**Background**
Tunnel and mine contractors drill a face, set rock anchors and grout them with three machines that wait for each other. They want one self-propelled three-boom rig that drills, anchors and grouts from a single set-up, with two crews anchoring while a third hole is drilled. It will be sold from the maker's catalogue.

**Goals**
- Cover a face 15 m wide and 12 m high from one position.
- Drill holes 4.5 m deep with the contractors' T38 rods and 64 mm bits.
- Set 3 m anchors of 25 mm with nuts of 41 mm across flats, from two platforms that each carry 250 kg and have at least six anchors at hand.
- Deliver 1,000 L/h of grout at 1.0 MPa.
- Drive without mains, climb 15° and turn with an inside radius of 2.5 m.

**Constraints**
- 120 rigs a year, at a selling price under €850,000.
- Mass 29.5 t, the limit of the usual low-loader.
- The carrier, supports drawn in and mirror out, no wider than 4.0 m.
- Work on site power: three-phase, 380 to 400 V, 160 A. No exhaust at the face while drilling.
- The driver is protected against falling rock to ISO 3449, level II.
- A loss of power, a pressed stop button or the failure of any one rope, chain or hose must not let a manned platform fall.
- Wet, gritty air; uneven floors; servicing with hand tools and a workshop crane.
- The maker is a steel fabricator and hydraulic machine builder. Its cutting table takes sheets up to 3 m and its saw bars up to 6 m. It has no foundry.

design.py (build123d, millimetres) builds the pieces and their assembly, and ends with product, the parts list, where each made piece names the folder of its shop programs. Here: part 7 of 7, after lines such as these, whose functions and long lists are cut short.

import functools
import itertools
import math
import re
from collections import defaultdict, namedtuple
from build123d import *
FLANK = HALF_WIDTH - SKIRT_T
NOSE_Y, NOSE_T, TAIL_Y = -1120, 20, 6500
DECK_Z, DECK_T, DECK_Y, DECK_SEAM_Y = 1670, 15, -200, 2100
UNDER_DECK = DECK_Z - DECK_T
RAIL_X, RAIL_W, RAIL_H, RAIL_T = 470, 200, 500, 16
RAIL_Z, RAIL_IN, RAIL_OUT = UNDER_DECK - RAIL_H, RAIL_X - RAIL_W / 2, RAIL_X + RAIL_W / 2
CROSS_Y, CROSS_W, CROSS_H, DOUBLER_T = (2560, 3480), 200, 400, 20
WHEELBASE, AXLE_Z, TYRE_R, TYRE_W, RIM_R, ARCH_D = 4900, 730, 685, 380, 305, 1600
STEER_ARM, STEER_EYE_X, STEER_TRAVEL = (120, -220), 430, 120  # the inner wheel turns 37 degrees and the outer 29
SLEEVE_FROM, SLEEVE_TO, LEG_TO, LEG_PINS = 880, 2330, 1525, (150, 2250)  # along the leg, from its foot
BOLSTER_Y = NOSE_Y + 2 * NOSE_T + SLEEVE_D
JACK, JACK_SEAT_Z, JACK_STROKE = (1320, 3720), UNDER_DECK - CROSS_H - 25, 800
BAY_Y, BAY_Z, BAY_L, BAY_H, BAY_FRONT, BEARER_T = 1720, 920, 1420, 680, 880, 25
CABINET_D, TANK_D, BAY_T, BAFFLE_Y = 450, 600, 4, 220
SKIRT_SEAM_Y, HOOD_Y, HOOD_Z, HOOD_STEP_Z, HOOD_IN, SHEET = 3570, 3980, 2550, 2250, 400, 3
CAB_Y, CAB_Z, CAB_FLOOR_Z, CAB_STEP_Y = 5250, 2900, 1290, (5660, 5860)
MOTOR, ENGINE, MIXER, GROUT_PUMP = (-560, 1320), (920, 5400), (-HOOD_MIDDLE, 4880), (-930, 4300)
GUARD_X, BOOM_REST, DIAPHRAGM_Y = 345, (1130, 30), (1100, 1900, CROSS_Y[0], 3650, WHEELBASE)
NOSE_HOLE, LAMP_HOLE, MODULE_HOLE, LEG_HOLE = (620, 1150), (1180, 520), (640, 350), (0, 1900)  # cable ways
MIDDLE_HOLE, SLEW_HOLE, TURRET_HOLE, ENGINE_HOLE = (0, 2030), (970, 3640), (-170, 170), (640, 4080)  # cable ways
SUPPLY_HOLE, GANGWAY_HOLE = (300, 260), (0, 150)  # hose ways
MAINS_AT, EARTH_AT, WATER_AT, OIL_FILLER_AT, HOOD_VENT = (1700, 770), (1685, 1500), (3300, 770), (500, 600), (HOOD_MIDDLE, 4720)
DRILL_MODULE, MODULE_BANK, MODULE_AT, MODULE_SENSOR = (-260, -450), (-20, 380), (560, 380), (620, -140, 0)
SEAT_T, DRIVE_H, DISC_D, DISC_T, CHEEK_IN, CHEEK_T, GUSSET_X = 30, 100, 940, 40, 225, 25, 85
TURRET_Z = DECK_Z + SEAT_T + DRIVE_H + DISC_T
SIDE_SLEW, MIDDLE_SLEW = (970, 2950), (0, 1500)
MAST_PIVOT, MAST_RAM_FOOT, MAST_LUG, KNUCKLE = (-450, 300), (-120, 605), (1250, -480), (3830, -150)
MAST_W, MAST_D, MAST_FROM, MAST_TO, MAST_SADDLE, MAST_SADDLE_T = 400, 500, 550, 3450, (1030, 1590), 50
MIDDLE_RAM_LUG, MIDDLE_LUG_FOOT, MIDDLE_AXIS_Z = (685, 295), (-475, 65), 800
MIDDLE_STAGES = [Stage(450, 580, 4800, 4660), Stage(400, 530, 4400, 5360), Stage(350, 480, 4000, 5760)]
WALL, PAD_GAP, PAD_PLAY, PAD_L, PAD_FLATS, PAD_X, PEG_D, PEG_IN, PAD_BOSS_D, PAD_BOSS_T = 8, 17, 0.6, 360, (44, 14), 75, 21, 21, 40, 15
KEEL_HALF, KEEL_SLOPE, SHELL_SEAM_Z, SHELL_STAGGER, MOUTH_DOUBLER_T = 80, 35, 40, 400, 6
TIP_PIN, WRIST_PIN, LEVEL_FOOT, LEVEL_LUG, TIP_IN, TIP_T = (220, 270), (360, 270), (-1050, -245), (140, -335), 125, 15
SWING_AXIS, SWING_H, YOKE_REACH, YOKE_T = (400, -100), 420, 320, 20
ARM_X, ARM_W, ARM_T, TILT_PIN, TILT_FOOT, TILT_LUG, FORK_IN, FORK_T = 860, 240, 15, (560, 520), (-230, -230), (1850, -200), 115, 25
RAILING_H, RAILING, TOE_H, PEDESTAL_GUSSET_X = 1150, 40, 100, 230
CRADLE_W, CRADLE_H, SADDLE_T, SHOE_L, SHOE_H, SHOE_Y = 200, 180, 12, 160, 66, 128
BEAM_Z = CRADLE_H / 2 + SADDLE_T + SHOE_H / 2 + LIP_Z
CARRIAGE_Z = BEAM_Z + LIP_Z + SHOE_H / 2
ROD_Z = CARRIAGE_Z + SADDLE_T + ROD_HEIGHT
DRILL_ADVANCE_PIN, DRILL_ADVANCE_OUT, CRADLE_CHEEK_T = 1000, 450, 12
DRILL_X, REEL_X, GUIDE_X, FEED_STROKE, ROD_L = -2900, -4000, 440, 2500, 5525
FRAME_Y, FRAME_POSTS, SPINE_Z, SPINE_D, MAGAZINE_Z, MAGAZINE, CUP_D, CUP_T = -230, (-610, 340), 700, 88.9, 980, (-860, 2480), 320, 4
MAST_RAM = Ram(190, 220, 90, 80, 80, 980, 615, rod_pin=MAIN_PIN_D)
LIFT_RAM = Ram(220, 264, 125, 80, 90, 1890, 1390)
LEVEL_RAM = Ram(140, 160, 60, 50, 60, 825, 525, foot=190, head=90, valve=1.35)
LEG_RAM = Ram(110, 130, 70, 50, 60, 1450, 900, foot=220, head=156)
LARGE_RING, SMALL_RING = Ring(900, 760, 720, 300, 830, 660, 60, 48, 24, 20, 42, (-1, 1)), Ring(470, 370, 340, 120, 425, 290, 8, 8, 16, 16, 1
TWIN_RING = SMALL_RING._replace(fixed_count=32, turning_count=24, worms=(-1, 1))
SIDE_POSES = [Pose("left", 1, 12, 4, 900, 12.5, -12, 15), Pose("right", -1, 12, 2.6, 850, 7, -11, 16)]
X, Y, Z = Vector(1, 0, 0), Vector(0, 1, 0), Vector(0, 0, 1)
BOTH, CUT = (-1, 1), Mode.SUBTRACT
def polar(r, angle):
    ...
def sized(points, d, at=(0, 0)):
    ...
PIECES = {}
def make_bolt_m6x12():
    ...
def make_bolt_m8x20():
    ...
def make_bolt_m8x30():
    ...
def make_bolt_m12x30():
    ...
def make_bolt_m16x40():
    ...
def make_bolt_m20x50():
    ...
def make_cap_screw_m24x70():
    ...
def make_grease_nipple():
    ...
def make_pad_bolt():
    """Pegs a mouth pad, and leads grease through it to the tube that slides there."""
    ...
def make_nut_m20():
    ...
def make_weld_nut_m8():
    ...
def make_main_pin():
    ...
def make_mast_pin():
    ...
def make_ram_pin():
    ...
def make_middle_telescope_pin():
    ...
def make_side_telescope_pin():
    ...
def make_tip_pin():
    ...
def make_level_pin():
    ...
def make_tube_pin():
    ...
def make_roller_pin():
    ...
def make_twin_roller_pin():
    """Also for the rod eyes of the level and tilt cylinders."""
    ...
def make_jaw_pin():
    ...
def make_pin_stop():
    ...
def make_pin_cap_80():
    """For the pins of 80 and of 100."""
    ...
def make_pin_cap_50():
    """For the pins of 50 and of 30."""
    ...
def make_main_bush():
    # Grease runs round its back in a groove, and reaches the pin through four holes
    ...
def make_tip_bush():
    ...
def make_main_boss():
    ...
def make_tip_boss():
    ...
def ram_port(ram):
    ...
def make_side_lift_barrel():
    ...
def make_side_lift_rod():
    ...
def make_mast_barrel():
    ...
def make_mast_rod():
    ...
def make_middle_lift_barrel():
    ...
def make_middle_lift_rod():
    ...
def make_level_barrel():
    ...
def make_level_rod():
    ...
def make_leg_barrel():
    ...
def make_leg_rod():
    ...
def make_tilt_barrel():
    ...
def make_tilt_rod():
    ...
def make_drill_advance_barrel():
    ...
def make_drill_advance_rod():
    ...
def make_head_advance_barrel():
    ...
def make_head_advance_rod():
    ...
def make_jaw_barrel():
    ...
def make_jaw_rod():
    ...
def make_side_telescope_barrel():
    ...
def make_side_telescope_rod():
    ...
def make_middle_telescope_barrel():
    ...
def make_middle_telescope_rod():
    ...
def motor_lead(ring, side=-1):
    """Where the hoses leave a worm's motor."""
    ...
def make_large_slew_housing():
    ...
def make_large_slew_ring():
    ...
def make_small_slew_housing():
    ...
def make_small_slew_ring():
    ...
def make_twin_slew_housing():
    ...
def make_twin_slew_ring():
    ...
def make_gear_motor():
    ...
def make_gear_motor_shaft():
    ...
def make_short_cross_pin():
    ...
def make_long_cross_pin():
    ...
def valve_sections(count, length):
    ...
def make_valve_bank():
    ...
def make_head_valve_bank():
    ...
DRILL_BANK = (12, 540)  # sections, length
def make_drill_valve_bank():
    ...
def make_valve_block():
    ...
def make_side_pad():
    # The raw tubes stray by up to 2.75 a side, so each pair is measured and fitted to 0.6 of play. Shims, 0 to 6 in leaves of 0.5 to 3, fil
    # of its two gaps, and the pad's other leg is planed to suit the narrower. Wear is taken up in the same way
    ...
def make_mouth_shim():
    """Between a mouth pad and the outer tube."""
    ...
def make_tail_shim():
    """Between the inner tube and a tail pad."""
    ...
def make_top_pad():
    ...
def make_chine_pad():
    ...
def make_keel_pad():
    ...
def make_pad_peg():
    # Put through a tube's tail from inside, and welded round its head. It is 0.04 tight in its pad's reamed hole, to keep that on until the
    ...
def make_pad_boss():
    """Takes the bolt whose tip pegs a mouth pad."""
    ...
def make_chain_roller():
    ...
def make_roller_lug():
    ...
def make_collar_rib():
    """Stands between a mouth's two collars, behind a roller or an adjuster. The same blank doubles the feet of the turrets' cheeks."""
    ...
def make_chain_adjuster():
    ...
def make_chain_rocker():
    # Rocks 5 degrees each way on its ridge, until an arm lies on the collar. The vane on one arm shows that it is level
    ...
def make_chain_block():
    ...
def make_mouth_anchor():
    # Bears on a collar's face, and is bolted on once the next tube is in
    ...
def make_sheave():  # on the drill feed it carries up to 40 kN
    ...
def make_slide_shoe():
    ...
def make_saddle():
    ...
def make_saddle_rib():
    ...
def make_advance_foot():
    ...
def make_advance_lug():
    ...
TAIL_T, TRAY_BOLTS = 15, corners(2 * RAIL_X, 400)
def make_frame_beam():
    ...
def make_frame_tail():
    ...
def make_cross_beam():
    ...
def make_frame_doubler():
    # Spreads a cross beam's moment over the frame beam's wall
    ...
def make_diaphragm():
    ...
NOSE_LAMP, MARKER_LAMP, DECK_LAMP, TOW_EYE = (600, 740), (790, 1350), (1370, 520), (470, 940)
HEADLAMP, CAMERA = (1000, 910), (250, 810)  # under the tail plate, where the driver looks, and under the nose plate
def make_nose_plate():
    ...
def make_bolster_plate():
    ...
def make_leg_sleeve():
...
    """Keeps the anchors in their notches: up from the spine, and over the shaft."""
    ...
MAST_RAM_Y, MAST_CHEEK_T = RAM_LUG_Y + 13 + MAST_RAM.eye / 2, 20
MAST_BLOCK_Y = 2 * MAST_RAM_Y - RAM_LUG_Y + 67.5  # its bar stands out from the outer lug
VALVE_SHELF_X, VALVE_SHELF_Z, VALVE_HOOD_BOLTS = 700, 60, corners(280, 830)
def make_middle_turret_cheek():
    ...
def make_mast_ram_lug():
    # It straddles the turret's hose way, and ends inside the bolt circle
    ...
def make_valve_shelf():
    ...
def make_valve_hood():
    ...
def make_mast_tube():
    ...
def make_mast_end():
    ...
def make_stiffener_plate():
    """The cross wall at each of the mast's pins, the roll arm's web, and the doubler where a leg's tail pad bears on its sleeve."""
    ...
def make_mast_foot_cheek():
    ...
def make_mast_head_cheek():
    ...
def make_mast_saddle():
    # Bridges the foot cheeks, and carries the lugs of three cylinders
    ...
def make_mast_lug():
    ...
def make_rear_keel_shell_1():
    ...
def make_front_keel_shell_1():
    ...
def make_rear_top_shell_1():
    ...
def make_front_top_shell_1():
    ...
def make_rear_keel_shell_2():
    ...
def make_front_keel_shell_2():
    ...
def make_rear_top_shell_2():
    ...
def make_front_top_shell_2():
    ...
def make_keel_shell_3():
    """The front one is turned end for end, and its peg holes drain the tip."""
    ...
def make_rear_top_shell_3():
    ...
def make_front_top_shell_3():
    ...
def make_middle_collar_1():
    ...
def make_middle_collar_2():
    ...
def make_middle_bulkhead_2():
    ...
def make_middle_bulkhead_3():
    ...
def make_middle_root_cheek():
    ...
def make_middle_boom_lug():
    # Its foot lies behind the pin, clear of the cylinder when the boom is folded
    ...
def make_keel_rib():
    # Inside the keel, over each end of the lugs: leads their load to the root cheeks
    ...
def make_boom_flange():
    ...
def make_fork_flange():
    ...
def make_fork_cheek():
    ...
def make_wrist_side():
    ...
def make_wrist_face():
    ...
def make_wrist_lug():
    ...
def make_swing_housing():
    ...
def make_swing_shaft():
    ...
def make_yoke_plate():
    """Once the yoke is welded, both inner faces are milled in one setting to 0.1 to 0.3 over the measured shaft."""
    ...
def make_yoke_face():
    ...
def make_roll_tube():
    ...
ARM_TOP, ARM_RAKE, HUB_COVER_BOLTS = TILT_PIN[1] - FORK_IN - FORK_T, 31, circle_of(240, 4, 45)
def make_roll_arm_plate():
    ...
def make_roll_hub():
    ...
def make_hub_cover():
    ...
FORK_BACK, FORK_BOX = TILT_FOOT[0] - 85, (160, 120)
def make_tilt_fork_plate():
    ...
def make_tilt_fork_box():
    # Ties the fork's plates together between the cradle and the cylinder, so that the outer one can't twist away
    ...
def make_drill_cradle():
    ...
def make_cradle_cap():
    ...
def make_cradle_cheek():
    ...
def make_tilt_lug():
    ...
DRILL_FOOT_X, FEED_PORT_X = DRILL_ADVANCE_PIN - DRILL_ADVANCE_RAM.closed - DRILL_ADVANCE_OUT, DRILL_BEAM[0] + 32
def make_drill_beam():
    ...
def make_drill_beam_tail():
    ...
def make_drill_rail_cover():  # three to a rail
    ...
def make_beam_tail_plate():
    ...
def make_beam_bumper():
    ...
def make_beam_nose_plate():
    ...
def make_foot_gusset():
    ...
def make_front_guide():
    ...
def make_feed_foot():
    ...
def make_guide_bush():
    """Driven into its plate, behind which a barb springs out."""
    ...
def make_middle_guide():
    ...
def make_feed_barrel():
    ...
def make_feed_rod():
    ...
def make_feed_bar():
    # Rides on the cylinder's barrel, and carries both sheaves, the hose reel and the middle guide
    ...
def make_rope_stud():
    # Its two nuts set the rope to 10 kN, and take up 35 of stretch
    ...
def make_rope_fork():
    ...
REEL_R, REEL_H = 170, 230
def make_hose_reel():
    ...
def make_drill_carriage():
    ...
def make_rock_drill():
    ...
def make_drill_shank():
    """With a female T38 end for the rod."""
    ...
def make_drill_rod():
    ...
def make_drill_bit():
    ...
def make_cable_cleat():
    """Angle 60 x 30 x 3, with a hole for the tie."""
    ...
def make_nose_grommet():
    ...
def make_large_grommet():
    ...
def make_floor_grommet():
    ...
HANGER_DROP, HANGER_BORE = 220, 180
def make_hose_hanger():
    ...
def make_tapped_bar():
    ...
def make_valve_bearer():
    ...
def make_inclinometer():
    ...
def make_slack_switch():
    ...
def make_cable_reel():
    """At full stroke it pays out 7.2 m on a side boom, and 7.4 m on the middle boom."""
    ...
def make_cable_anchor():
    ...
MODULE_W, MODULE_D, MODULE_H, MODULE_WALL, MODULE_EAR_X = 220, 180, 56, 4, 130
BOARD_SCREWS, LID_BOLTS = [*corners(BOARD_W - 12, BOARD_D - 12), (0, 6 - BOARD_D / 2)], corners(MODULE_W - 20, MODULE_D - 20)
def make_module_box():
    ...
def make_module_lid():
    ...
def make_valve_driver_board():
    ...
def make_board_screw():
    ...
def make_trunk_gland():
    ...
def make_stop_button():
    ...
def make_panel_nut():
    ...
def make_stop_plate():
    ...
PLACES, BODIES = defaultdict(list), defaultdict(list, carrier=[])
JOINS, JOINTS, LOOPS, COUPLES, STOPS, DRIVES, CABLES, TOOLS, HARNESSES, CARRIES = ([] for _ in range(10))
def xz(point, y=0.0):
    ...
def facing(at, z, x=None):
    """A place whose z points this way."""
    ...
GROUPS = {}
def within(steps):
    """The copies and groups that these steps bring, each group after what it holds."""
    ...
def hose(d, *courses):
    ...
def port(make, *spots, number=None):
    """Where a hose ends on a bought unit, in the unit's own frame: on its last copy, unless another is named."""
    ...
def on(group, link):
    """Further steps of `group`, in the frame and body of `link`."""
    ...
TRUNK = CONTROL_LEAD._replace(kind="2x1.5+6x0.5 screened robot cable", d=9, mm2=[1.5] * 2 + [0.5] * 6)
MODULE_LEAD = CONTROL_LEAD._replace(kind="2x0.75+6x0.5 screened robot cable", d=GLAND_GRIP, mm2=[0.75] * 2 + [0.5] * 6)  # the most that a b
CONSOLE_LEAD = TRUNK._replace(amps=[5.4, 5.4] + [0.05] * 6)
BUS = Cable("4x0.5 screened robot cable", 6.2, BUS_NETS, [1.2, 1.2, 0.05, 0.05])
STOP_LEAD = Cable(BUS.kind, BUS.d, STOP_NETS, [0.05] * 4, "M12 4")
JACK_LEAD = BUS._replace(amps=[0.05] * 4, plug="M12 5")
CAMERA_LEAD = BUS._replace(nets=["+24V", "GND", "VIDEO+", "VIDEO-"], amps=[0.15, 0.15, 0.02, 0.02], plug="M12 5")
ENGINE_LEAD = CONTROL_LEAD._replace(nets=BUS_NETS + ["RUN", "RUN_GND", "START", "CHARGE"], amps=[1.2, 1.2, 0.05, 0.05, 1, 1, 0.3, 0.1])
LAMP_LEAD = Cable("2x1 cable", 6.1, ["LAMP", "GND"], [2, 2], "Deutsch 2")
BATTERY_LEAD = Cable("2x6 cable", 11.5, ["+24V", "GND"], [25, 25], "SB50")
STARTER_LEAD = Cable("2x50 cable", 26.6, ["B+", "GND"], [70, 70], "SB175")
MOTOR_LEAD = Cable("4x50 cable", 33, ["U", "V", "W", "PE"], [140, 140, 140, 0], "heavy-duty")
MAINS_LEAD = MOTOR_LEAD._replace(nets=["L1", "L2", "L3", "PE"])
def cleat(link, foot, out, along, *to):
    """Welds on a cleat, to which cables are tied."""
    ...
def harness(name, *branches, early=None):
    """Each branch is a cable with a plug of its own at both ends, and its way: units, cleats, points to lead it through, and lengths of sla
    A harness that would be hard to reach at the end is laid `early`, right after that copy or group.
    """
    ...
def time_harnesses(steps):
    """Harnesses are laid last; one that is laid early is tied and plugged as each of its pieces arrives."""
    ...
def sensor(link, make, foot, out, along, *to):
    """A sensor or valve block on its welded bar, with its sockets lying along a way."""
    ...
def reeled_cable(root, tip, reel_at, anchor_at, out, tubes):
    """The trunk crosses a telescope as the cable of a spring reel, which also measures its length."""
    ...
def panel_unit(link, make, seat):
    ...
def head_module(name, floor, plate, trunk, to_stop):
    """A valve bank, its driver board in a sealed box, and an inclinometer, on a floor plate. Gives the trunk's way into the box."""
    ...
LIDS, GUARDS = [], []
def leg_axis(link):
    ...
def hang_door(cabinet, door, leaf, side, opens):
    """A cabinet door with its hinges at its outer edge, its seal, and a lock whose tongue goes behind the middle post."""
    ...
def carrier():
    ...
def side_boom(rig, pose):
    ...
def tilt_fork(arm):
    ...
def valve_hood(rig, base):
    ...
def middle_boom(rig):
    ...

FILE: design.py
def middle_hoses(base, mast, boom, links, link, yoke, arm, cradle_link, beam_link, runner, carriage):
    eyes = []
    for stage, own, rim in zip(MIDDLE_STAGES, links, (make_middle_collar_1, make_middle_collar_2, make_boom_flange)):
        top = Vector(-4 - 2 * PAD_X * (rim is not make_boom_flange), -200, 40 - stage.h / 2)
        own.put(make_hose_hanger, Pos(top + Z * 20), -X, [rim], travel=20)
        eyes.append((own, top + Z * (20 - HANGER_DROP)))
    hub = Pos(ARM_X - ARM_W / 2 - 4, 0, -140)
    arm.put(make_hose_hanger, hub, -X, [make_roll_arm_plate], travel=20)
    for y in valve_sections(*DRILL_BANK):
        hose(24, base.course((VALVE_SHELF_X, y, 225), (VALVE_SHELF_X - 50, y, 305), (500, y / 4 - 180, 260), (420, -295, 225), (300, -310, 200)))
    for d, y, sag, rise in ((96, -310, 0, 26), (60, -385, 130, -56)):
        rings = [own.course(eye + Z * rise) for own, eye in eyes]
        hose(d, base.course((300, y, 200), (0, y, 230), (-190, y, 420)),
             mast.course((650, y, -380), (1300, y + 40, 0), (2500, y + 40, -60), (3100, y, -100), (3500, y, 330), (4000, y, 200)),
             boom.course((300, y, 480), (1200, y + 30, 600), (3600, y + 30, 560)), rings[0])
        hose(d, rings[0], links[1].course((-2100, -180, -830 + 1.2 * sag), (-1070, -180, -690 + sag / 3)), rings[1],
             links[2].course((-2260, -180, -690), (-1590, -160, -770 - sag), (-820, -170, -600 - sag)), rings[2])
    for number, side in enumerate(BOTH, 1):
        hose(32, mast.course((1300, -270, 0), (1420, -250, -300), (1360, -240, -620)),
             port(make_mast_barrel, Vector(ram_port(MAST_RAM)) + (-30, -40 - 40 * side, 70), ram_port(MAST_RAM), number=number))
        hose(20, mast.course((MAST_LUG[0] - 80, MAST_BLOCK_Y, -593 - 15 * side), (1080, MAST_BLOCK_Y + 20, -650 - 25 * side), (850, 150 + 110 * side, -790)),
             base.course((330, 60 + 50 * side, 900), (450, 30 * side, 650), (470, 40 * side, 400), (540, 60 * side, 310)))
    hose(36, mast.course((1300, -270, 0), (1450, -260, -230)),
         port(make_middle_lift_barrel, *((ram_port(LIFT_RAM)[0], -ram_port(LIFT_RAM)[2] - off, 0) for off in (70, 0))))
    hose(36, boom.course((300, -310, 480), (-120, -290, 640), (-260, -100, MIDDLE_AXIS_Z), (-100, 0, MIDDLE_AXIS_Z)),
         port(make_middle_telescope_rod, (-48, 0, 0)))
    hose(28, links[2].course((70, -200, 150), (110, -190, 300), (120, -120, 340), (100, -85, 150), (20, -85, 85), (-100, -85, 85)),
         port(make_level_barrel, ram_port(LEVEL_RAM)))
    hose(24, beam_link.course((-300, REEL_R + 20, ROD_Z - 50), (-550, REEL_R, BEAM_Z + 20), *((x, 115, BEAM_Z) for x in range(-900, -3901, -500)),
                              (-4100, 140, BEAM_Z)), port(make_feed_rod, (FEED_PORT_X, 125, 0), (FEED_PORT_X, 60, 0)))
    hose(26, port(make_twin_slew_housing, *motor_lead(TWIN_RING), (-310, -300, 90), (-340, 0, 130), (-400, 330, 130)))
    hose(26, port(make_twin_slew_housing, *motor_lead(TWIN_RING, 1), (50, 390, 80), (-330, 350, 200)))
    hose(110, links[2].course(eyes[2][1]), link.course((150, -300, -880)), yoke.course((80, -330, -860), (320, -340, -560), (590, -330, -330)),
         arm.course((ARM_X - ARM_W / 2, 0, -360), (800, 480, -330), (800, 800, -130), (880, 1080, 250), (900, 1200, 600)))
    hose(105, arm.course((900, 1200, 600)), cradle_link.course((-560, 370, -330), (-920, 430, -380), (-1100, 250, -430), (-880, 100, -520), (-70, 180, -540),
            (600, 200, -430), (1020, 120, -330)))
    hose(36, arm.course((900, 1200, 600)), cradle_link.course((-300, 330, -380), (-30, 530, -400), (130, 420, -400), (-60, 80, -400)))
    hose(40, arm.course((900, 1200, 600)), cradle_link.course((-300, 300, -420), (200, 370, -400), (600, 240, -330), (DRILL_ADVANCE_PIN, 110, 0)))
    for k in range(3):
        hose(32, links[2].course((70, -200, 150 - 60 * k), (120, -270, -80), (260 + 40 * k, -270, -260 - 40 * k)), link.course((260, -270, -420 + 110 * k)),
             yoke.course((200, -330, -200 + 90 * k), (560, -320, -290)))
        height = CARRIAGE_Z + SADDLE_T + 90 + 50 * k
        turn = [(REEL_X + x, y, height) for x, y in (polar(REEL_R, angle) for angle in range(90, 271, 45))]
        hose(38, cradle_link.course((1020, 120, -330), (900, 220, 100), (500, REEL_R + 30, height)), beam_link.course((-300, REEL_R, height)),
             runner.course((REEL_X + 300, REEL_R, height), *turn, (REEL_X + 300, -REEL_R, height)),
             carriage.course((50 + 80 * k, -REEL_R - 20, height), (250 + 80 * k, -126, ROD_Z)))


def middle_wiring(base, mast, boom, links, link, yoke, arm, cradle_link):
    top, flank = MIDDLE_AXIS_Z + MIDDLE_STAGES[0].h / 2, MIDDLE_STAGES[0].w / 2
    sensor(mast, make_inclinometer, (2300, -MAST_W / 2, 0), -Y, X, make_mast_tube)
    reeled_cable(boom, links[2], (2900, flank, top - 150), (-300, MIDDLE_STAGES[2].w / 2 + MOUTH_DOUBLER_T, 110), Y, [make_front_top_shell_1, make_mouth_doubler])
    harness("mast", (BUS, make_drill_valve_bank, *base.points((640, -365, 140), (500, -335, 175)),
                     cleat(base, (250, -CHEEK_IN - CHEEK_T, 290), -Y, X, make_middle_turret_cheek),
                     *base.points((-380, -330, 340)), 60,
                     cleat(mast, (450, -MAST_W / 2 - MAST_CHEEK_T, 0), -Y, X, make_mast_foot_cheek),
                     cleat(mast, (1100, -MAST_W / 2 - MAST_CHEEK_T, 0), -Y, X, make_mast_foot_cheek),
                     cleat(mast, (1800, -MAST_W / 2, 0), -Y, X, make_mast_tube), make_inclinometer))
    harness("knuckle", (BUS, make_inclinometer, cleat(mast, (2700, -MAST_W / 2, 0), -Y, X, make_mast_tube),
                        cleat(mast, (3300, -MAST_W / 2 - MAST_CHEEK_T, 60), -Y, X, make_mast_head_cheek),
                        *boom.points((0, -370, 0)), 100, cleat(boom, (100, -CHEEK_IN - CHEEK_T, 520), -Y, Z, make_middle_root_cheek),
                        *boom.points((170, -285, top - 60), (330, -200, top + 50)),
                        *(cleat(boom, (x, y, top), Z, X, make_rear_top_shell_1) for x, y in ((650, -60), (1300, 40), (1950, 130))),
                        *boom.points((2300, flank + 20, top + 10), (2550, flank + 34, top - 100)), make_cable_reel))
    harness("middle boom tip", (BUS, make_cable_anchor, cleat(links[2], (-12, MIDDLE_STAGES[2].w / 2 + 55, 150), Y, X, make_boom_flange),
                                *links[2].points((200, 260, 300), (WRIST_PIN[0] + 40, 270, WRIST_PIN[1] + 20)), *link.points((200, 285, 0)), 80,
                                make_swing_housing))
    harness("wrist", (BUS, make_swing_housing, *link.points((255, 238, -115), (185, 200, -125)), cleat(link, (160, TIP_IN - 3, 0), Y, Z, make_wrist_side),
                      *link.points((190, 130, 170), (330, 40, 260)),
                      *yoke.points((0, 0, 230), (0, 0, -230), (170, 0, -420)), 20, make_twin_slew_housing))
    fork = tilt_fork(arm)
    sensor(cradle_link, make_inclinometer, (680, CRADLE_W / 2 + CRADLE_CHEEK_T, -10), Y, X, make_cradle_cheek)
    harness("feed angle", (BUS, make_twin_slew_housing, *yoke.points((340, 130, -350), (250, 235, -260), (200, 170, -70), (215, 30, 0), (YOKE_REACH, 0, 0)), 30,
                           *arm.points((ARM_X - ARM_W / 2, 0, 0), (ARM_X, *polar(CUP_D / 2, ARM_RAKE))),
                           cleat(arm, (ARM_X - ARM_W / 2 + ARM_T, 330, 270), X, Y, make_roll_arm_plate), *fork.points((-160, -195, 55), (-355, -185, 0)),
                           cleat(fork, (FORK_BACK, 0, -60), -X, Y, make_tilt_fork_box), *fork.points((-355, 180, -10)),
                           cleat(fork, (-200, FORK_IN + FORK_T, 20), Y, X, make_tilt_fork_plate), *fork.points((0, 205, 20), (350, 200, 110)), 20,
                           make_inclinometer), early="@" + arm.name)


def under(side, y):
    return cleat(side, (RAIL_X, y, RAIL_Z), -Z, X, make_frame_beam)


def carrier_wiring(frame, turrets, cabinet):
    """Three harnesses leave the control unit along the frame beams: forward, aft, and across to the left."""
    left, right = (frame.seen(hand=pose.hand) for pose in SIDE_POSES)

    def lane(side, *spots, z=RAIL_Z + 60):
        return [cleat(side, (RAIL_OUT, y, z), X, Y, make_frame_beam, make_frame_tail) for y in spots]

    def lamps(side, start, camera=False):
        ahead = [*start, *lane(side, 150, -500)]
        return [(LAMP_LEAD, *start, *side.points((720, 560, 1450)), cleat(side, (1000, DECK_LAMP[1], UNDER_DECK), -Z, X, make_front_wing),
                 *side.points((*LAMP_HOLE, DECK_Z)), make_work_lamp),
                (LAMP_LEAD, *ahead, *side.points((620, -720, 1000), (NOSE_LAMP[0], -860, 760)), make_work_lamp),
                (LAMP_LEAD, *ahead, *side.points((NOSE_HOLE[0], BOLSTER_Y, NOSE_HOLE[1]), (NOSE_HOLE[0], NOSE_Y, NOSE_HOLE[1]), (720, NOSE_Y - 130, 1135)),
                 make_signal_lamp),
                *[(CAMERA_LEAD, *ahead, *side.points((600, -690, 1000), (430, -770, 810), (CAMERA[0] + 20, -880, 760)), make_camera)] * camera]

    def to_turret(side, start):
        return (TRUNK, *start, *side.points((750, 3600, 1190)), cleat(side, (SLEW_HOLE[0] - 40, CROSS_Y[1] + CROSS_W / 2, 1450), Y, Z, make_cross_beam),
                *side.points((SLEW_HOLE[0] - 15, SLEW_HOLE[1], DECK_Z)), make_large_slew_housing)

    def to_jack(side, start):
        return JACK_LEAD, *start, *side.points((680, 3400, 1140), (920, 3680, 1095)), make_jack_barrel

    floor, front = right.seen(Pos(*DRILL_MODULE, DECK_Z)), Pos(350, BOLSTER_Y + 50, 1950) * Rot(0, 0, -90)
    right.put(make_stop_plate, front, Y, [make_bolster_plate])
    panel_unit(right, make_stop_button, front)
    fore, aft = [make_control_unit, right.point((680, 1020, 1215)), *lane(right, 800)], [make_control_unit, *lane(right, 1850)]
    across = [make_control_unit, under(right, 1370), under(left, 1370)]
    riser = [*fore, cleat(right, (RAIL_OUT, MODULE_HOLE[1], 1520), X, Z, make_frame_beam),
             *right.points((*MODULE_HOLE, DECK_Z), (600, 100, 1770), (520, -330, 1750))]
    harness("forward", *lamps(right, fore, camera=True),
            (MODULE_LEAD, *head_module("drill", floor, make_front_deck, riser, floor.points((690, 0, 50), (660, -250, 70)))),
            early="@frame")
    web = [cleat(right, (x, DIAPHRAGM_Y[1] + 10, 1570), Y, Z, make_diaphragm) for x in (60, -60)]
    right_aft = [*aft, *lane(right, 2350, 3150)]
    harness("aft", to_turret(right, right_aft), to_jack(right, right_aft),
            (BUS, *aft, *right.points((680, 2050, 1160)), under(right, 2150), *right.points((150, 2040, 1250)), web[0],
             *right.points((15, MIDDLE_HOLE[1], DECK_Z)), make_large_slew_housing), early="@frame")
    left_aft, (hole_x, hole_y) = [*across, *left.points((680, 1540, 1160)), *lane(left, 1850, 2350, 3150)], ENGINE_HOLE
    to_engine = (ENGINE_LEAD, *left_aft, *lane(left, 3700), cleat(left, (RAIL_OUT, 3940, 1480), X, Z, make_frame_beam),
                 *left.points((hole_x - 15, hole_y - 20, DECK_Z), (580, 4130, 1760)),
                 cleat(left, (560, 4330, DECK_Z), Z, Y, make_turret_wing), *left.points((670, 4560, 1780)), make_diesel_engine)
    harness("across", *lamps(left, [*across, *left.points((680, 1200, 1160)), *lane(left, 800)]), to_turret(left, left_aft), to_engine,
            to_jack(left, left_aft), early="@frame")

    def from_sleeve(side, y):
        return leg_axis(side).points((SLEEVE_TO, y, 80))

    harness("right leg", (BUS, make_inclinometer, *right.points((330, -740, 1710)), cleat(right, (170, BOLSTER_Y, 1740), Y, X, make_bolster_plate),
                          *right.points((50, BOLSTER_Y + 70, 1780), (0, BOLSTER_Y + 70, 1875), xz(LEG_HOLE, BOLSTER_Y - NOSE_T), (60, -950, 1925), (200, -964, 1960)),
                          *from_sleeve(right, 16), make_leg_barrel), early="@frame")
    harness("left leg", (BUS, make_leg_barrel, *from_sleeve(right, -16), *right.points((210, -1025, 1960)),
                         cleat(right, (0, NOSE_Y + NOSE_T, 1960), Y, X, make_nose_plate), *left.points((210, -1025, 1960)), *from_sleeve(left, -16),
                         make_leg_barrel), early="@frame")
    for side, base in zip((left, right), turrets[1:]):
        harness(base.name, (TRUNK, make_large_slew_housing, *side.points((SLEW_HOLE[0] + 15, SLEW_HOLE[1], DECK_Z),
                (SLEW_HOLE[0] + 40, SLEW_HOLE[1] + 30, 1330)),
                                 cleat(side, (SIDE_SLEW[0] + 40, CROSS_Y[1], UNDER_DECK - CROSS_H), -Z, Y, make_cross_beam),
                            *side.points((SIDE_SLEW[0], SIDE_SLEW[1] + 60, 1400), (*SIDE_SLEW, TURRET_Z)), 60,
                                 cleat(base, (-215, 130, TURRET_HOLE[1]), X, Y, make_side_turret_web), *base.points((TURRET_HOLE[0], 250, TURRET_HOLE[1])),
                            make_valve_bank), early="@frame")
    base = turrets[0]
    harness(base.name, (BUS, make_large_slew_housing, *right.points((-15, MIDDLE_HOLE[1], DECK_Z)), web[1],
                        *right.points((-30, DIAPHRAGM_Y[1], 1420), (0, 1600, 1480), (*MIDDLE_SLEW, TURRET_Z - 30)), 40,
                        *base.points((120, 150, 110)), cleat(base, (480, 140, VALVE_SHELF_Z), Z, X, make_valve_shelf),
                        *base.points((545, 210, 110), (560, 320, 125), (640, 365, 135)), make_drill_valve_bank), early="@frame")
    harness("battery", (BATTERY_LEAD, make_control_unit, *lane(right, 2000, z=1440), *right.points((700, 2450, 1200)),
                        *(cleat(right, (720, y, UNDER_DECK - CROSS_H), -Z, Y, make_cross_beam) for y in CROSS_Y),
                        *right.points((680, 3690, 1150)), under(right, 3760), *right.points((120, 3740, 1200)), make_battery_box), early="@frame")
    harness("instruments", (BUS, make_control_unit, *cabinet.points((-390, -250, 440), (-390, -560, 480), (-270, -650, 480), (-180, -560, 445)), 150,
                            make_instrument_panel))
    to_cab = [*(cleat(right, (830, y, UNDER_DECK - CROSS_H), -Z, Y, make_cross_beam) for y in CROSS_Y), *lane(right, 4300, 5000, 5700)]
    harness("console", (CONSOLE_LEAD, make_control_unit, *right.points((830, 2000, 1290)), *to_cab, *right.points((850, 6200, 1120)), make_console),
            (CAMERA_LEAD, make_control_unit, *right.points((860, 1750, 1225), (850, 2100, 1220)), *to_cab, *right.points((860, 6130, 1130)), make_console))
    crossing = [cleat(right, (x, TAIL_Y - TAIL_T, 1060), -Y, X, make_tail_plate) for x in (700, 240, -240, -700)]
    harness("right headlamp", (LAMP_LEAD, make_console, *right.points((1090, 6330, 1080), (1020, 6280, 890)), make_work_lamp))
    harness("left headlamp", (LAMP_LEAD, make_console, *right.points((890, 6400, 1120)), *crossing, *left.points((880, 6350, 1000), (980, 6280, 880)),
                              make_work_lamp))
    harness("pump motor", (MOTOR_LEAD, make_control_unit, *lane(right, 600, z=1400), *right.points((740, 330, 1250)), under(right, 260),
                           *right.points((230, 200, 1300), (120, 0, 1560)), make_pump_motor))
    harness("cabinet stop", (STOP_LEAD, make_control_unit, *cabinet.points((-390, -250, 250), (-390, -560, 190), (-260, -650, 180), (-180, -470, 240)), 150,
                             make_stop_button))


def carrier_power(frame, cabinet):
    """The starter's cable, the mains from their inlet, and the earth wire from the control unit's plate to the frame."""
    left, right = (frame.seen(hand=pose.hand) for pose in SIDE_POSES)
    harness("starter", (STARTER_LEAD, make_battery_box, *left.points((220, 3750, 1230)), under(left, 3780), *left.points((690, 3920, 1170)),
                        cleat(left, (RAIL_OUT, 4080, 1420), X, Z, make_frame_beam),
                        *left.points((ENGINE_HOLE[0] + 8, ENGINE_HOLE[1] + 10, DECK_Z), (690, 4200, 1800)),
                        cleat(left, (760, 4440, DECK_Z), Z, Y, make_turret_wing), make_diesel_engine), early="@frame")
    harness("mains", (MAINS_LEAD, make_control_unit, *right.points((740, 1620, 1290)), *(under(side, MAINS_AT[0]) for side in (right, left)),
                      *left.points((660, MAINS_AT[0], 950), (820, MAINS_AT[0], 840)), cleat(left, (1050, MAINS_AT[0], BAY_Z - 8), -Z, X, make_bay_floor),
                      make_mains_inlet), early="@frame")
    stud = right.seen(facing((RAIL_OUT, *EARTH_AT), X, Y))
    bolt, = stud.put(make_bolt_m8x20, travel=30)
    plate = cabinet.point((-CABINET_D, *sized(CONTROLLER_BOLTS, 8, CONTROLLER_AT)[0][:2]))
    screw = next(n for n, place in enumerate(PLACES[make_bolt_m8x20.title], 1) if (place.position - plate).length < 1)
    HARNESSES.append({"name": "earth", "after": None, "holds": {},
                      "runs": [["plate", 690, *right.points((930, 1780, 1130), (780, 1800, 1250), (630, 1720, 1370)), "frame"]],
                      "ends": {"plate": {"on": f"{make_bolt_m8x20.title}-{screw}", "by": "ring M8", "at": plate, "out": Y, "row": cabinet.way(-X)},
                               "frame": {"on": bolt, "by": "ring M8", "at": stud.point(), "out": -Z, "row": stud.way(Z)}},
                      "wires": [["PE", "plate.1", "frame.1", "25 mm2 green-yellow", 0]]})

def carrier_hoses(frame, turrets):
    sides = [frame.seen(hand=pose.hand) for pose in SIDE_POSES]
    pump, hole_y, hood_hole = frame.course((0, 340, MOTOR[1])), (DECK_SEAM_Y + TAIL_Y) / 2 + GANGWAY_HOLE[1], (HOOD_IN, 4500, DECK_Z + 130)
    gangway = frame.course((0, hole_y + 60, DECK_Z + 110), (0, hole_y, DECK_Z), (0, hole_y + 90, 1450), (0, hole_y + 130, 1150), (0, hole_y, 1030))
    belly, forward = gangway[-1:], frame.course((0, 380, 1530), (0, 500, 1595), (0, 720, 1595), (0, 940, 1580), (0, 1060, 1440), (0, 1160, 1415), (0, 1300, 1415))
    hose(64, port(make_diesel_engine, (-120, -950, 280)), frame.course((560, 4490, 1830), hood_hole, (200, 4480, 1810)), gangway)
    hose(56, belly, frame.course((0, 3300, 980)), port(make_transfer_gearbox, (0, 480, 220)))
    steering = frame.course((-CONSOLE_AT[0], CONSOLE_AT[1] + 100, CAB_FLOOR_Z), (-950, 6380, 1100), (-650, 6100, 1060), (-600, 5400, 1060), (-600, 4600, 1060))
    hose(40, steering, belly)  # to and from the console's steering unit and brake valve
    hose(30, belly, frame.course((560, 3600, 1060), *((620, y, 1060) for y in range(3000, 899, -700)), (250, 400, 950)),
         port(make_axle_housing, (200, -100, 230), (200, STEER_ARM[1], 65), number=1))
    hose(30, belly, port(make_axle_housing, (-240, 250, 290), (-200, -100, 230), (-200, STEER_ARM[1], 65)))
    hose(30, gangway[:1], sides[1].course((200, 4480, 1810), hood_hole, (560, 4540, 1900), (620, 4680, 2250), (780, 4870, 2440)),
         port(make_gear_motor, (0, 0, -215), number=1))
    hose(30, sides[1].course(hood_hole, (500, 4420, 1850), (640, 4120, 1900)), port(make_grout_pump, (80, -180, 235)))
    hose(36, frame.course((MIXER[0] + MIXER_D / 2, MIXER[1], DECK_Z + 65), (-520, 4650, DECK_Z + 150)), port(make_grout_pump, (310, 0, 375)))
    hose(36, port(make_grout_pump, (310, 0, 95)), sides[1].course((510, 4440, 1795), hood_hole, (200, 4480, 1810)), gangway)
    hose(70, frame.course((FLANK - 25 - TANK_D, BAY_Y - 500, BAY_Z + 112), (450, 1150, 1050), (250, 1010, 1200), (200, 990, 1480), (150, 480, 1560),
                          (60, 300, MOTOR[1] + 90)))
    hose(60, pump, forward, frame.course((0, 1440, 1520), (*MIDDLE_SLEW, TURRET_Z)), turrets[0].course((200, -140, 110), (VALVE_SHELF_X - 120, -100, 130)))
    hose(40, belly, frame.course((100, 3700, 1060), (280, 2800, 1000), (250, 1800, 1020)), forward[-1:])  # the engine's pump joins the main line
    for number in range(1, len(turrets) + 1):
        hose(26, port(make_large_slew_housing, *motor_lead(LARGE_RING, 1), (200, 450, 50), (-200, 450, 50), (-480, 200, 50), (-540, -120, 55), number=number))
    hose(26, port(make_large_slew_housing, *motor_lead(LARGE_RING), (-500, -300, 50), (-560, -80, 60), (-560, 0, -30), (-560, 30, -290), number=1))
    tank_x = FLANK - 25 - TANK_D
    hose(62, frame.course((tank_x, BAY_Y - 300, BAY_Z + 115), (560, 1460, 990), (450, 1800, 980), (450, 3000, 1000), (300, 4000, 1020)), belly)  # oil to the engine's pumps
    hose(62, forward[-1:], frame.course((150, 1500, 1040), (600, 1800, 830)), port(make_oil_cooler, (-180, -170, 120)))  # return oil
    hose(62, port(make_oil_cooler, (200, 90, 100), (330, 0, 110), (330, -400, 90)),
         frame.course((650, 2280, 1050), (650, BAY_Y + 500, 1330), (tank_x, BAY_Y + 500, BAY_Z + 465)))
    hose(24, port(make_fuel_tank, (0, -380, 120)), frame.course((0, WHEELBASE, 1415)), gangway[2::-1])  # fuel
    hose(30, port(make_compressor, (170, 230, 158)), frame.course((60, 1060, 1370)), forward[-1:])  # flushing air
    hose(34, port(make_capped_port, (-6, 0, 0), (-90, 0, 0), number=1), frame.course((1200, 3150, 760)), port(make_oil_cooler, (240, -50, 170)))
    hose(34, port(make_oil_cooler, (240, -120, 170)), frame.course((950, 3100, 800), (200, 3570, 1080), (-120, 3520, 1280)),
         port(make_water_pump, (-220, 110, 136)))
    hose(30, port(make_water_pump, (-220, 0, 320), (-200, -100, 400)), frame.course((-50, CROSS_Y[0], 1430), (-50, DIAPHRAGM_Y[1], 1370)), forward[-1:])  # flushing water
    bank = frame.course((280, -70, DECK_Z + 165))
    hose(50, pump, frame.course((120, 400, 1420), (*SUPPLY_HOLE, 1560), (*SUPPLY_HOLE, DECK_Z), (*SUPPLY_HOLE, 1760), (290, 90, 1900)), bank)
    supports = frame.course((480, 150, 1860), (*MODULE_HOLE, 1760), (*MODULE_HOLE, DECK_Z), (*MODULE_HOLE, 1080))
    hose(50, bank, supports)
    hose(30, supports[-1:], frame.course((250, 380, 1100), (-100, 410, 1500)), port(make_compressor, (-110, -60, 430), (-110, 0, 400)))
    hose(30, supports[-1:], frame.course(*((650, y, 1030) for y in (550, 1100, 1900, 2600)), (560, 2850, 1040), (300, 2940, 1100), (220, 3080, 1400)), port(make_water_pump, (220, 0, 206)))
    hose(40, supports[-1:], frame.course((560, 700, 1020), (560, 3600, 1020)), gangway[::-1])  # on to the mixer and the grout pump
    for number, (side, base) in enumerate(zip(sides, turrets[1:]), 1):
        slew = side.course((880, 2850, 1200), (*SIDE_SLEW, DECK_Z))
        hose(60, forward[-1:], side.course((200, 1650, 1100), (620, 2250, 1060)), slew, base.course((0, 0, -40)))
        hose(26, port(make_large_slew_housing, *motor_lead(LARGE_RING), (-520, -330, 40), (-690, -90, 50), (-715, 0, -30), (-715, 0, -400), (-530, 0, -520),
                      (-100, 0, -480), number=number + 1))
        hose(36, belly, side.course((500, 3700, 1050), (860, 3150, 1130)), slew[1:])
        hose(30, supports[-1:], side.course((300, 280, 1080), (300, 100, 1300), (310, -250, 1570), (300, -700, 1580), (280, -880, 1590)),
             leg_axis(side).course((2300, 0, 280), (2440, 0, 200), (2380, 0, 118), (2200, 0, 116)), port(make_leg_barrel, ram_port(LEG_RAM), number=number))
        hose(30, supports[-1:], side.course((660, 700, 1080), (660, 1100, 1080), (660, 3200, 1080), (1000, 3680, 1110), (JACK[0] - 75, JACK[1], 1120)))


def build():
    rig, frame, cabinet = carrier()
    turrets = [middle_boom(rig), *(side_boom(rig, pose) for pose in SIDE_POSES)]
    meters, breaker = doors = [cabinet.next(name, Pos(SHEET + SEAL_GAP, *at)) for name, at in zip(("instrument door", "cabinet door"), CABINET_DOORS)]
    for door, leaf, side, opens in zip(doors, (make_instrument_door, make_cabinet_door), BOTH, (162, 151)):  # until a button or handle meets the skirt
        hang_door(cabinet, door, leaf, side, opens)
    panel_unit(meters, make_stop_button, facing((SHEET, *STOP_BUTTON_AT), X))
    meters.put(make_instrument_panel, way=-X, to=[make_instrument_door], how="glue")
    panel_unit(breaker, make_isolator_handle, facing((SHEET, *ISOLATOR_AT), X))
    carrier_power(frame, cabinet)
    carrier_wiring(frame, turrets, cabinet)
    carrier_hoses(frame, turrets)
    time_harnesses(rig.steps)
    valve_hood(rig, turrets[0])
    for box in LIDS:
        on(rig, box).put(make_module_lid, Pos(0, 0, MODULE_H), travel=400)
        on(rig, box).bolt(make_bolt_m6x12, Pos(0, 0, MODULE_H + MODULE_WALL), LID_BOLTS)
    for guard in GUARDS:
        on(rig, guard).put(make_valve_guard)
        on(rig, guard).reroute(Z * 60, Y * -40, Z * 200, X * -50 + Y * -110, Z * RAILING_H)
        on(rig, guard).bolt(make_bolt_m12x30, Pos(0, 0, GUARD_T), GUARD_BOLTS)
    for door, side in zip(doors, BOTH):
        cabinet.take(door)
        cabinet.reroute(Y * (14 * side), X * 100)
    cabinet.bolt(make_bolt_m8x20, facing((SHEET + 4, 0, 0), X), HINGE_BOLTS)
    return [{"group": name[1:], "steps": GROUPS[name]} for name in within(rig.steps) if name in GROUPS] + rig.steps


def on_both(moves):
    return {f"{pose.name} {joint}": value for pose in SIDE_POSES for joint, value in moves.items()}


def copies(make):
    return [place * make() for place in PLACES[make.title]]


if __name__ == "__main__":
    order = build()
    assembly = Compound(children=[
        *copies(make_bolt_m6x12),  # Bolt M6x12
        *copies(make_bolt_m8x20),  # Bolt M8x20
        *copies(make_bolt_m8x30),  # Bolt M8x30
        *copies(make_bolt_m12x30),  # Bolt M12x30
        *copies(make_bolt_m16x40),  # Bolt M16x40
        *copies(make_bolt_m20x50),  # Bolt M20x50
        *copies(make_cap_screw_m24x70),  # Cap screw M24x70
        *copies(make_grease_nipple),  # Grease nipple
        *copies(make_pad_bolt),  # Pad bolt
        *copies(make_nut_m20),  # Nut M20
        *copies(make_weld_nut_m8),  # Weld nut M8
        *copies(make_main_pin),  # Main pin
        *copies(make_mast_pin),  # Mast pin
        *copies(make_ram_pin),  # Ram pin
        *copies(make_middle_telescope_pin),  # Middle telescope pin
        *copies(make_side_telescope_pin),  # Side telescope pin
        *copies(make_tip_pin),  # Tip pin
        *copies(make_level_pin),  # Level pin
        *copies(make_tube_pin),  # Tube pin
        *copies(make_roller_pin),  # Roller pin
        *copies(make_twin_roller_pin),  # Twin roller pin
        *copies(make_jaw_pin),  # Jaw pin
        *copies(make_pin_stop),  # Pin stop
        *copies(make_pin_cap_80),  # Pin cap 80
        *copies(make_pin_cap_50),  # Pin cap 50
        *copies(make_main_bush),  # Main bush
        *copies(make_tip_bush),  # Tip bush
        *copies(make_main_boss),  # Main boss
        *copies(make_tip_boss),  # Tip boss
        *copies(make_side_lift_barrel),  # Side lift barrel
        *copies(make_side_lift_rod),  # Side lift rod
        *copies(make_mast_barrel),  # Mast barrel
        *copies(make_mast_rod),  # Mast rod
        *copies(make_middle_lift_barrel),  # Middle lift barrel
        *copies(make_middle_lift_rod),  # Middle lift rod
        *copies(make_level_barrel),  # Level barrel
        *copies(make_level_rod),  # Level rod
        *copies(make_leg_barrel),  # Leg barrel
        *copies(make_leg_rod),  # Leg rod
        *copies(make_tilt_barrel),  # Tilt barrel
        *copies(make_tilt_rod),  # Tilt rod
        *copies(make_drill_advance_barrel),  # Drill advance barrel
        *copies(make_drill_advance_rod),  # Drill advance rod
        *copies(make_head_advance_barrel),  # Head advance barrel
        *copies(make_head_advance_rod),  # Head advance rod
        *copies(make_jaw_barrel),  # Jaw barrel
        *copies(make_jaw_rod),  # Jaw rod
        *copies(make_side_telescope_barrel),  # Side telescope barrel
        *copies(make_side_telescope_rod),  # Side telescope rod
        *copies(make_middle_telescope_barrel),  # Middle telescope barrel
        *copies(make_middle_telescope_rod),  # Middle telescope rod
        *copies(make_large_slew_housing),  # Large slew housing
        *copies(make_large_slew_ring),  # Large slew ring
        *copies(make_small_slew_housing),  # Small slew housing
        *copies(make_small_slew_ring),  # Small slew ring
        *copies(make_twin_slew_housing),  # Twin slew housing
        *copies(make_twin_slew_ring),  # Twin slew ring
        *copies(make_gear_motor),  # Gear motor
        *copies(make_gear_motor_shaft),  # Gear motor shaft
        *copies(make_short_cross_pin),  # Short cross pin
        *copies(make_long_cross_pin),  # Long cross pin
        *copies(make_valve_bank),  # Valve bank
        *copies(make_head_valve_bank),  # Head valve bank
        *copies(make_drill_valve_bank),  # Drill valve bank
        *copies(make_valve_block),  # Valve block
        *copies(make_side_pad),  # Side pad
        *copies(make_mouth_shim),  # Mouth shim
        *copies(make_tail_shim),  # Tail shim
        *copies(make_top_pad),  # Top pad
        *copies(make_chine_pad),  # Chine pad
        *copies(make_keel_pad),  # Keel pad
        *copies(make_pad_peg),  # Pad peg
        *copies(make_pad_boss),  # Pad boss
        *copies(make_chain_roller),  # Chain roller
        *copies(make_roller_lug),  # Roller lug
        *copies(make_collar_rib),  # Collar rib
        *copies(make_chain_adjuster),  # Chain adjuster
        *copies(make_chain_rocker),  # Chain rocker
        *copies(make_chain_block),  # Chain block
        *copies(make_mouth_anchor),  # Mouth anchor
        *copies(make_sheave),  # Sheave
        *copies(make_slide_shoe),  # Slide shoe
        *copies(make_saddle),  # Saddle
        *copies(make_saddle_rib),  # Saddle rib
        *copies(make_advance_foot),  # Advance foot
        *copies(make_advance_lug),  # Advance lug
        *copies(make_frame_beam),  # Frame beam
        *copies(make_frame_tail),  # Frame tail
        *copies(make_cross_beam),  # Cross beam
        *copies(make_frame_doubler),  # Frame doubler
        *copies(make_diaphragm),  # Diaphragm
        *copies(make_nose_plate),  # Nose plate
        *copies(make_bolster_plate),  # Bolster plate
        *copies(make_leg_sleeve),  # Leg sleeve
        *copies(make_sleeve_mouth),  # Sleeve mouth
        *copies(make_leg_pad),  # Leg pad
        *copies(make_leg),  # Leg
        *copies(make_leg_guide),  # Leg guide
        *copies(make_leg_foot),  # Leg foot
        *copies(make_front_deck),  # Front deck
        *copies(make_middle_deck),  # Middle deck
        *copies(make_front_wing),  # Front wing
        *copies(make_turret_wing),  # Turret wing
        *copies(make_engine_wing),  # Engine wing
        *copies(make_slew_seat),  # Slew seat
        *copies(make_fender),  # Fender
        *copies(make_front_skirt),  # Front skirt
        *copies(make_middle_skirt),  # Middle skirt
        *copies(make_service_skirt),  # Service skirt
        *copies(make_rear_skirt),  # Rear skirt
        *copies(make_ladder_tread),  # Ladder tread
        *copies(make_tail_plate),  # Tail plate
        *copies(make_bay_floor),  # Bay floor
        *copies(make_motor_bed),  # Motor bed
        *copies(make_gearbox_plate),  # Gearbox plate
        *copies(make_axle_pedestal),  # Axle pedestal
        *copies(make_axle_plate),  # Axle plate
        *copies(make_jack_seat),  # Jack seat
        *copies(make_jack_gusset),  # Jack gusset
        *copies(make_belly_tray),  # Belly tray
        *copies(make_boom_rest),  # Boom rest
        *copies(make_rest_pad),  # Rest pad
        *copies(make_tow_eye),  # Tow eye
        *copies(make_lamp_bracket),  # Lamp bracket
        *copies(make_lamp_tab),  # Lamp tab
        *copies(make_work_lamp),  # Work lamp
        *copies(make_camera),  # Camera
        *copies(make_signal_lamp),  # Signal lamp
        *copies(make_axle_housing),  # Axle housing
        *copies(make_axle_saddle),  # Axle saddle
        *copies(make_axle_pinion),  # Axle pinion
        *copies(make_half_shafts),  # Half shafts
        *copies(make_steering_ram),  # Steering ram
        *copies(make_track_rod),  # Track rod
        *copies(make_steering_knuckle),  # Steering knuckle
        *copies(make_wheel_hub),  # Wheel hub
        *copies(make_wheel_rim),  # Wheel rim
        *copies(make_tyre),  # Tyre
        *copies(make_wheel_nut),  # Wheel nut
        *copies(make_transfer_gearbox),  # Transfer gearbox
        *copies(make_gearbox_output),  # Gearbox output
        *copies(make_propeller_shaft),  # Propeller shaft
        *copies(make_jack_barrel),  # Jack barrel
        *copies(make_jack_rod),  # Jack rod
        *copies(make_pump_motor),  # Pump motor
        *copies(make_compressor),  # Compressor
        *copies(make_water_pump),  # Water pump
        *copies(make_oil_cooler),  # Oil cooler
        *copies(make_battery_box),  # Battery box
        *copies(make_fuel_tank),  # Fuel tank
        *copies(make_diesel_engine),  # Diesel engine
        *copies(make_mounting_pad),  # Mounting pad
        *copies(make_bearer_plate),  # Bearer plate
        *copies(make_grout_pump),  # Grout pump
        *copies(make_mixer_base),  # Mixer base
        *copies(make_mixer_drum),  # Mixer drum
        *copies(make_mixer_lid),  # Mixer lid
        *copies(make_mixer_chute),  # Mixer chute
        *copies(make_mixer_rim),  # Mixer rim
        *copies(make_mixer_hub),  # Mixer hub
        *copies(make_mixer_paddle),  # Mixer paddle
        *copies(make_oil_tank_shell),  # Oil tank shell
        *copies(make_oil_tank_face),  # Oil tank face
        *copies(make_cleaning_cover),  # Cleaning cover
        *copies(make_oil_filler),  # Oil filler
        *copies(make_capped_port),  # Capped port
        *copies(make_mains_inlet),  # Mains inlet
        *copies(make_cabinet_shell),  # Cabinet shell
        *copies(make_cabinet_end),  # Cabinet end
        *copies(make_cabinet_face),  # Cabinet face
        *copies(make_instrument_door),  # Instrument door
        *copies(make_instrument_panel),  # Instrument panel
        *copies(make_cabinet_door),  # Cabinet door
        *copies(make_door_seal),  # Door seal
        *copies(make_bolted_leaf),  # Bolted leaf
        *copies(make_welded_leaf),  # Welded leaf
        *copies(make_lock_tongue),  # Lock tongue
        *copies(make_isolator_handle),  # Isolator handle
        *copies(make_control_unit),  # Control unit
        *copies(make_hood_side),  # Hood side
        *copies(make_hood_door),  # Hood door
        *copies(make_hood_inner_side),  # Hood inner side
        *copies(make_hood_roof),  # Hood roof
        *copies(make_cowl_side),  # Cowl side
        *copies(make_cowl_roof),  # Cowl roof
        *copies(make_cab_side),  # Cab side
        *copies(make_cab_door),  # Cab door
        *copies(make_cab_inner_side),  # Cab inner side
        *copies(make_cab_front),  # Cab front
        *copies(make_cab_roof),  # Cab roof
        *copies(make_cab_visor),  # Cab visor
        *copies(make_cab_post),  # Cab post
        *copies(make_cab_floor),  # Cab floor
        *copies(make_seat),  # Seat
        *copies(make_console),  # Console
        *copies(make_side_pane),  # Side pane
        *copies(make_lock_housing),  # Lock housing
        *copies(make_lock_handle),  # Lock handle
        *copies(make_mirror),  # Mirror
        *copies(make_mast_guard),  # Mast guard
        *copies(make_guard_hatch),  # Guard hatch
        *copies(make_skirt_hatch),  # Skirt hatch
        *copies(make_flush_pull),  # Flush pull
        *copies(make_locker_wall),  # Locker wall
        *copies(make_locker_plate),  # Locker plate
        *copies(make_turret_disc),  # Turret disc
        *copies(make_side_turret_cheek),  # Side turret cheek
        *copies(make_side_turret_web),  # Side turret web
        *copies(make_turret_gusset),  # Turret gusset
        *copies(make_turret_lug),  # Turret lug
        *copies(make_side_section_1),  # Side section 1
        *copies(make_side_section_2),  # Side section 2
        *copies(make_side_section_3),  # Side section 3
        *copies(make_side_section_4),  # Side section 4
        *copies(make_side_collar_1),  # Side collar 1
        *copies(make_side_collar_2),  # Side collar 2
        *copies(make_side_collar_3),  # Side collar 3
        *copies(make_side_bulkhead_2),  # Side bulkhead 2
        *copies(make_side_bulkhead_3),  # Side bulkhead 3
        *copies(make_side_bulkhead_4),  # Side bulkhead 4
        *copies(make_side_root_cheek),  # Side root cheek
        *copies(make_boom_belly_plate),  # Boom belly plate
        *copies(make_side_boom_lug),  # Side boom lug
        *copies(make_mouth_doubler),  # Mouth doubler
        *copies(make_foot_doubler),  # Foot doubler
        *copies(make_tip_cheek),  # Tip cheek
        *copies(make_hose_tray),  # Hose tray
        *copies(make_tray_bracket),  # Tray bracket
        *copies(make_hose_tube),  # Hose tube
        *copies(make_hose_tube_bracket),  # Hose tube bracket
        *copies(make_gooseneck_side),  # Gooseneck side
        *copies(make_gooseneck_front),  # Gooseneck front
        *copies(make_gooseneck_back),  # Gooseneck back

        *copies(make_gooseneck_cover),  # Gooseneck cover
        *copies(make_level_lug),  # Level lug
        *copies(make_gooseneck_rib),  # Gooseneck rib
        *copies(make_post),  # Post
        *copies(make_post_bottom),  # Post bottom
        *copies(make_post_flange),  # Post flange
        *copies(make_platform_keel),  # Platform keel
        *copies(make_platform_web),  # Platform web
        *copies(make_platform_rib),  # Platform rib
        *copies(make_platform_end),  # Platform end
        *copies(make_platform_floor),  # Platform floor
        *copies(make_railing_post),  # Railing post
        *copies(make_long_rail),  # Long rail
        *copies(make_end_rail),  # End rail
        *copies(make_drop_bar),  # Drop bar
        *copies(make_toe_board),  # Toe board
        *copies(make_valve_guard),  # Valve guard
        *copies(make_guard_mesh),  # Guard mesh
        *copies(make_roll_pedestal),  # Roll pedestal
        *copies(make_pedestal_gusset),  # Pedestal gusset
        *copies(make_shield_column),  # Shield column
        *copies(make_shield_stay),  # Shield stay
        *copies(make_shield),  # Shield
        *copies(make_shield_rib),  # Shield rib
        *copies(make_davit_post),  # Davit post
        *copies(make_davit_tie),  # Davit tie
        *copies(make_davit_jib),  # Davit jib
        *copies(make_winch_seat),  # Winch seat
        *copies(make_winch),  # Winch
        *copies(make_winch_drum),  # Winch drum
        *copies(make_hook),  # Hook
        *copies(make_winch_guard),  # Winch guard
        *copies(make_grout_valve),  # Grout valve
        *copies(make_grout_lever),  # Grout lever
        *copies(make_drive_flange),  # Drive flange
        *copies(make_cradle_neck),  # Cradle neck
        *copies(make_head_cradle),  # Head cradle
        *copies(make_push_stop),  # Push stop
        *copies(make_head_beam),  # Head beam
        *copies(make_head_rail_cover),  # Head rail cover
        *copies(make_drive_box_flange),  # Drive box flange
        *copies(make_drive_box_side),  # Drive box side
        *copies(make_drive_box_end),  # Drive box end
        *copies(make_lifting_eye),  # Lifting eye
        *copies(make_chain_motor),  # Chain motor
        *copies(make_chain_sprocket),  # Chain sprocket
        *copies(make_idler_sprocket),  # Idler sprocket
        *copies(make_driver_carriage),  # Driver carriage
        *copies(make_chain_anchor),  # Chain anchor
        *copies(make_anchor_driver),  # Anchor driver
        *copies(make_driver_spindle),  # Driver spindle
        *copies(make_torque_tube),  # Torque tube
        *copies(make_anchor_socket),  # Anchor socket
        *copies(make_feeder_wall),  # Feeder wall
        *copies(make_feeder_jaw),  # Feeder jaw
        *copies(make_jaw_lug),  # Jaw lug
        *copies(make_jaw_strap),  # Jaw strap
        *copies(make_friction_wheel),  # Friction wheel
        *copies(make_frame_foot),  # Frame foot
        *copies(make_frame_stub),  # Frame stub
        *copies(make_frame_rail),  # Frame rail
        *copies(make_frame_post),  # Frame post
        *copies(make_spine_eye),  # Spine eye
        *copies(make_magazine_spine),  # Magazine spine
        *copies(make_spine_cap),  # Spine cap
        *copies(make_magazine_arm),  # Magazine arm
        *copies(make_short_cup),  # Short cup
        *copies(make_long_cup),  # Long cup
        *copies(make_index_drive),  # Index drive
        *copies(make_index_shaft),  # Index shaft
        *copies(make_magazine_bearing),  # Magazine bearing
        *copies(make_magazine_shaft),  # Magazine shaft
        *copies(make_star_wheel),  # Star wheel
        *copies(make_anchor_keeper),  # Anchor keeper
        *copies(make_magazine_stave),  # Magazine stave
        *copies(make_magazine_collar),  # Magazine collar
        *copies(make_magazine_hoop),  # Magazine hoop
        *copies(make_middle_turret_cheek),  # Middle turret cheek
        *copies(make_mast_ram_lug),  # Mast ram lug
        *copies(make_valve_shelf),  # Valve shelf
        *copies(make_valve_hood),  # Valve hood
        *copies(make_mast_tube),  # Mast tube
        *copies(make_mast_end),  # Mast end
        *copies(make_stiffener_plate),  # Stiffener plate
        *copies(make_mast_foot_cheek),  # Mast foot cheek
        *copies(make_mast_head_cheek),  # Mast head cheek
        *copies(make_mast_saddle),  # Mast saddle
        *copies(make_mast_lug),  # Mast lug
        *copies(make_rear_keel_shell_1),  # Rear keel shell 1
        *copies(make_front_keel_shell_1),  # Front keel shell 1
        *copies(make_rear_top_shell_1),  # Rear top shell 1
        *copies(make_front_top_shell_1),  # Front top shell 1
        *copies(make_rear_keel_shell_2),  # Rear keel shell 2
        *copies(make_front_keel_shell_2),  # Front keel shell 2
        *copies(make_rear_top_shell_2),  # Rear top shell 2
        *copies(make_front_top_shell_2),  # Front top shell 2
        *copies(make_keel_shell_3),  # Keel shell 3
        *copies(make_rear_top_shell_3),  # Rear top shell 3
        *copies(make_front_top_shell_3),  # Front top shell 3
        *copies(make_middle_collar_1),  # Middle collar 1
        *copies(make_middle_collar_2),  # Middle collar 2
        *copies(make_middle_bulkhead_2),  # Middle bulkhead 2
        *copies(make_middle_bulkhead_3),  # Middle bulkhead 3
        *copies(make_middle_root_cheek),  # Middle root cheek
        *copies(make_middle_boom_lug),  # Middle boom lug
        *copies(make_keel_rib),  # Keel rib
        *copies(make_boom_flange),  # Boom flange
        *copies(make_fork_flange),  # Fork flange
        *copies(make_fork_cheek),  # Fork cheek
        *copies(make_wrist_side),  # Wrist side
        *copies(make_wrist_face),  # Wrist face
        *copies(make_wrist_lug),  # Wrist lug
        *copies(make_swing_housing),  # Swing housing
        *copies(make_swing_shaft),  # Swing shaft
        *copies(make_yoke_plate),  # Yoke plate
        *copies(make_yoke_face),  # Yoke face
        *copies(make_roll_tube),  # Roll tube
        *copies(make_roll_arm_plate),  # Roll arm plate
        *copies(make_roll_hub),  # Roll hub
        *copies(make_hub_cover),  # Hub cover
        *copies(make_tilt_fork_plate),  # Tilt fork plate
        *copies(make_tilt_fork_box),  # Tilt fork box
        *copies(make_drill_cradle),  # Drill cradle
        *copies(make_cradle_cap),  # Cradle cap
        *copies(make_cradle_cheek),  # Cradle cheek
        *copies(make_tilt_lug),  # Tilt lug
        *copies(make_drill_beam),  # Drill beam
        *copies(make_drill_beam_tail),  # Drill beam tail
        *copies(make_drill_rail_cover),  # Drill rail cover
        *copies(make_beam_tail_plate),  # Beam tail plate
        *copies(make_beam_bumper),  # Beam bumper
        *copies(make_beam_nose_plate),  # Beam nose plate
        *copies(make_foot_gusset),  # Foot gusset
        *copies(make_front_guide),  # Front guide
        *copies(make_feed_foot),  # Feed foot
        *copies(make_guide_bush),  # Guide bush
        *copies(make_middle_guide),  # Middle guide
        *copies(make_feed_barrel),  # Feed barrel
        *copies(make_feed_rod),  # Feed rod
        *copies(make_feed_bar),  # Feed bar
        *copies(make_rope_stud),  # Rope stud
        *copies(make_rope_fork),  # Rope fork
        *copies(make_hose_reel),  # Hose reel
        *copies(make_drill_carriage),  # Drill carriage
        *copies(make_rock_drill),  # Rock drill
        *copies(make_drill_shank),  # Drill shank
        *copies(make_drill_rod),  # Drill rod
        *copies(make_drill_bit),  # Drill bit
        *copies(make_cable_cleat),  # Cable cleat
        *copies(make_nose_grommet),  # Nose grommet
        *copies(make_large_grommet),  # Large grommet
        *copies(make_floor_grommet),  # Floor grommet
        *copies(make_hose_hanger),  # Hose hanger
        *copies(make_tapped_bar),  # Tapped bar
        *copies(make_valve_bearer),  # Valve bearer
        *copies(make_inclinometer),  # Inclinometer
        *copies(make_slack_switch),  # Slack switch
        *copies(make_cable_reel),  # Cable reel
        *copies(make_cable_anchor),  # Cable anchor
        *copies(make_module_box),  # Module box
        *copies(make_module_lid),  # Module lid
        *copies(make_valve_driver_board),  # Valve driver board
        *copies(make_board_screw),  # Board screw
        *copies(make_trunk_gland),  # Trunk gland
        *copies(make_stop_button),  # Stop button
        *copies(make_panel_nut),  # Panel nut
        *copies(make_stop_plate),  # Stop plate
    ])

    product = {
        "name": "Three-boom drilling, anchoring and grouting rig",
        "yearly": 120,
        "pieces": PIECES,
        # Ranges are those of each joint alone. The controller keeps the booms apart, inside the 15 m working width, and under their load moment,
        # and frees them only while all four supports are down and loaded
        "bodies": BODIES, "joins": JOINS, "joints": JOINTS, "loops": LOOPS, "couples": COUPLES, "stops": STOPS, "drives": DRIVES,
        "tools": TOOLS, "carries": CARRIES, "cables": CABLES, "harnesses": HARNESSES,
        "order": order,
        "show": [
            {"move": {"middle slew": -6, "mast fold": 6, "middle lift": -8, "middle telescope": -500, "wrist pitch": 4, "wrist swing": 6, "feed roll": -60,
                      "feed tilt": 6}, "seconds": 1.5},  # aim the feed
            {"move": {"beam advance": 400, "drill spin": 360}, "seconds": 0.6},
            {"move": {"drill feed": 2200, "drill spin": 2160, "mixer": 720, **on_both({"magazine index": 45})}, "seconds": 1.6, "steady": True},  # drill
            {"move": {"drill feed": 0, "beam advance": 0,
                      **on_both({"slew": 10, "lift": 12, "telescope": 300, "level": -22, "platform swing": -10, "head roll": 25, "jaw": 5, "counter jaw": 5})},
             "seconds": 1.6},
            {"move": on_both({"head advance": 350, "anchor push": 1100, "torque tube": 1080, "counter jaw wheel": 720, "jaw wheel": -720}), "seconds": 1.5},  # set the anchors
        ],
        "spec": {"grams": 29_500_000},
    }
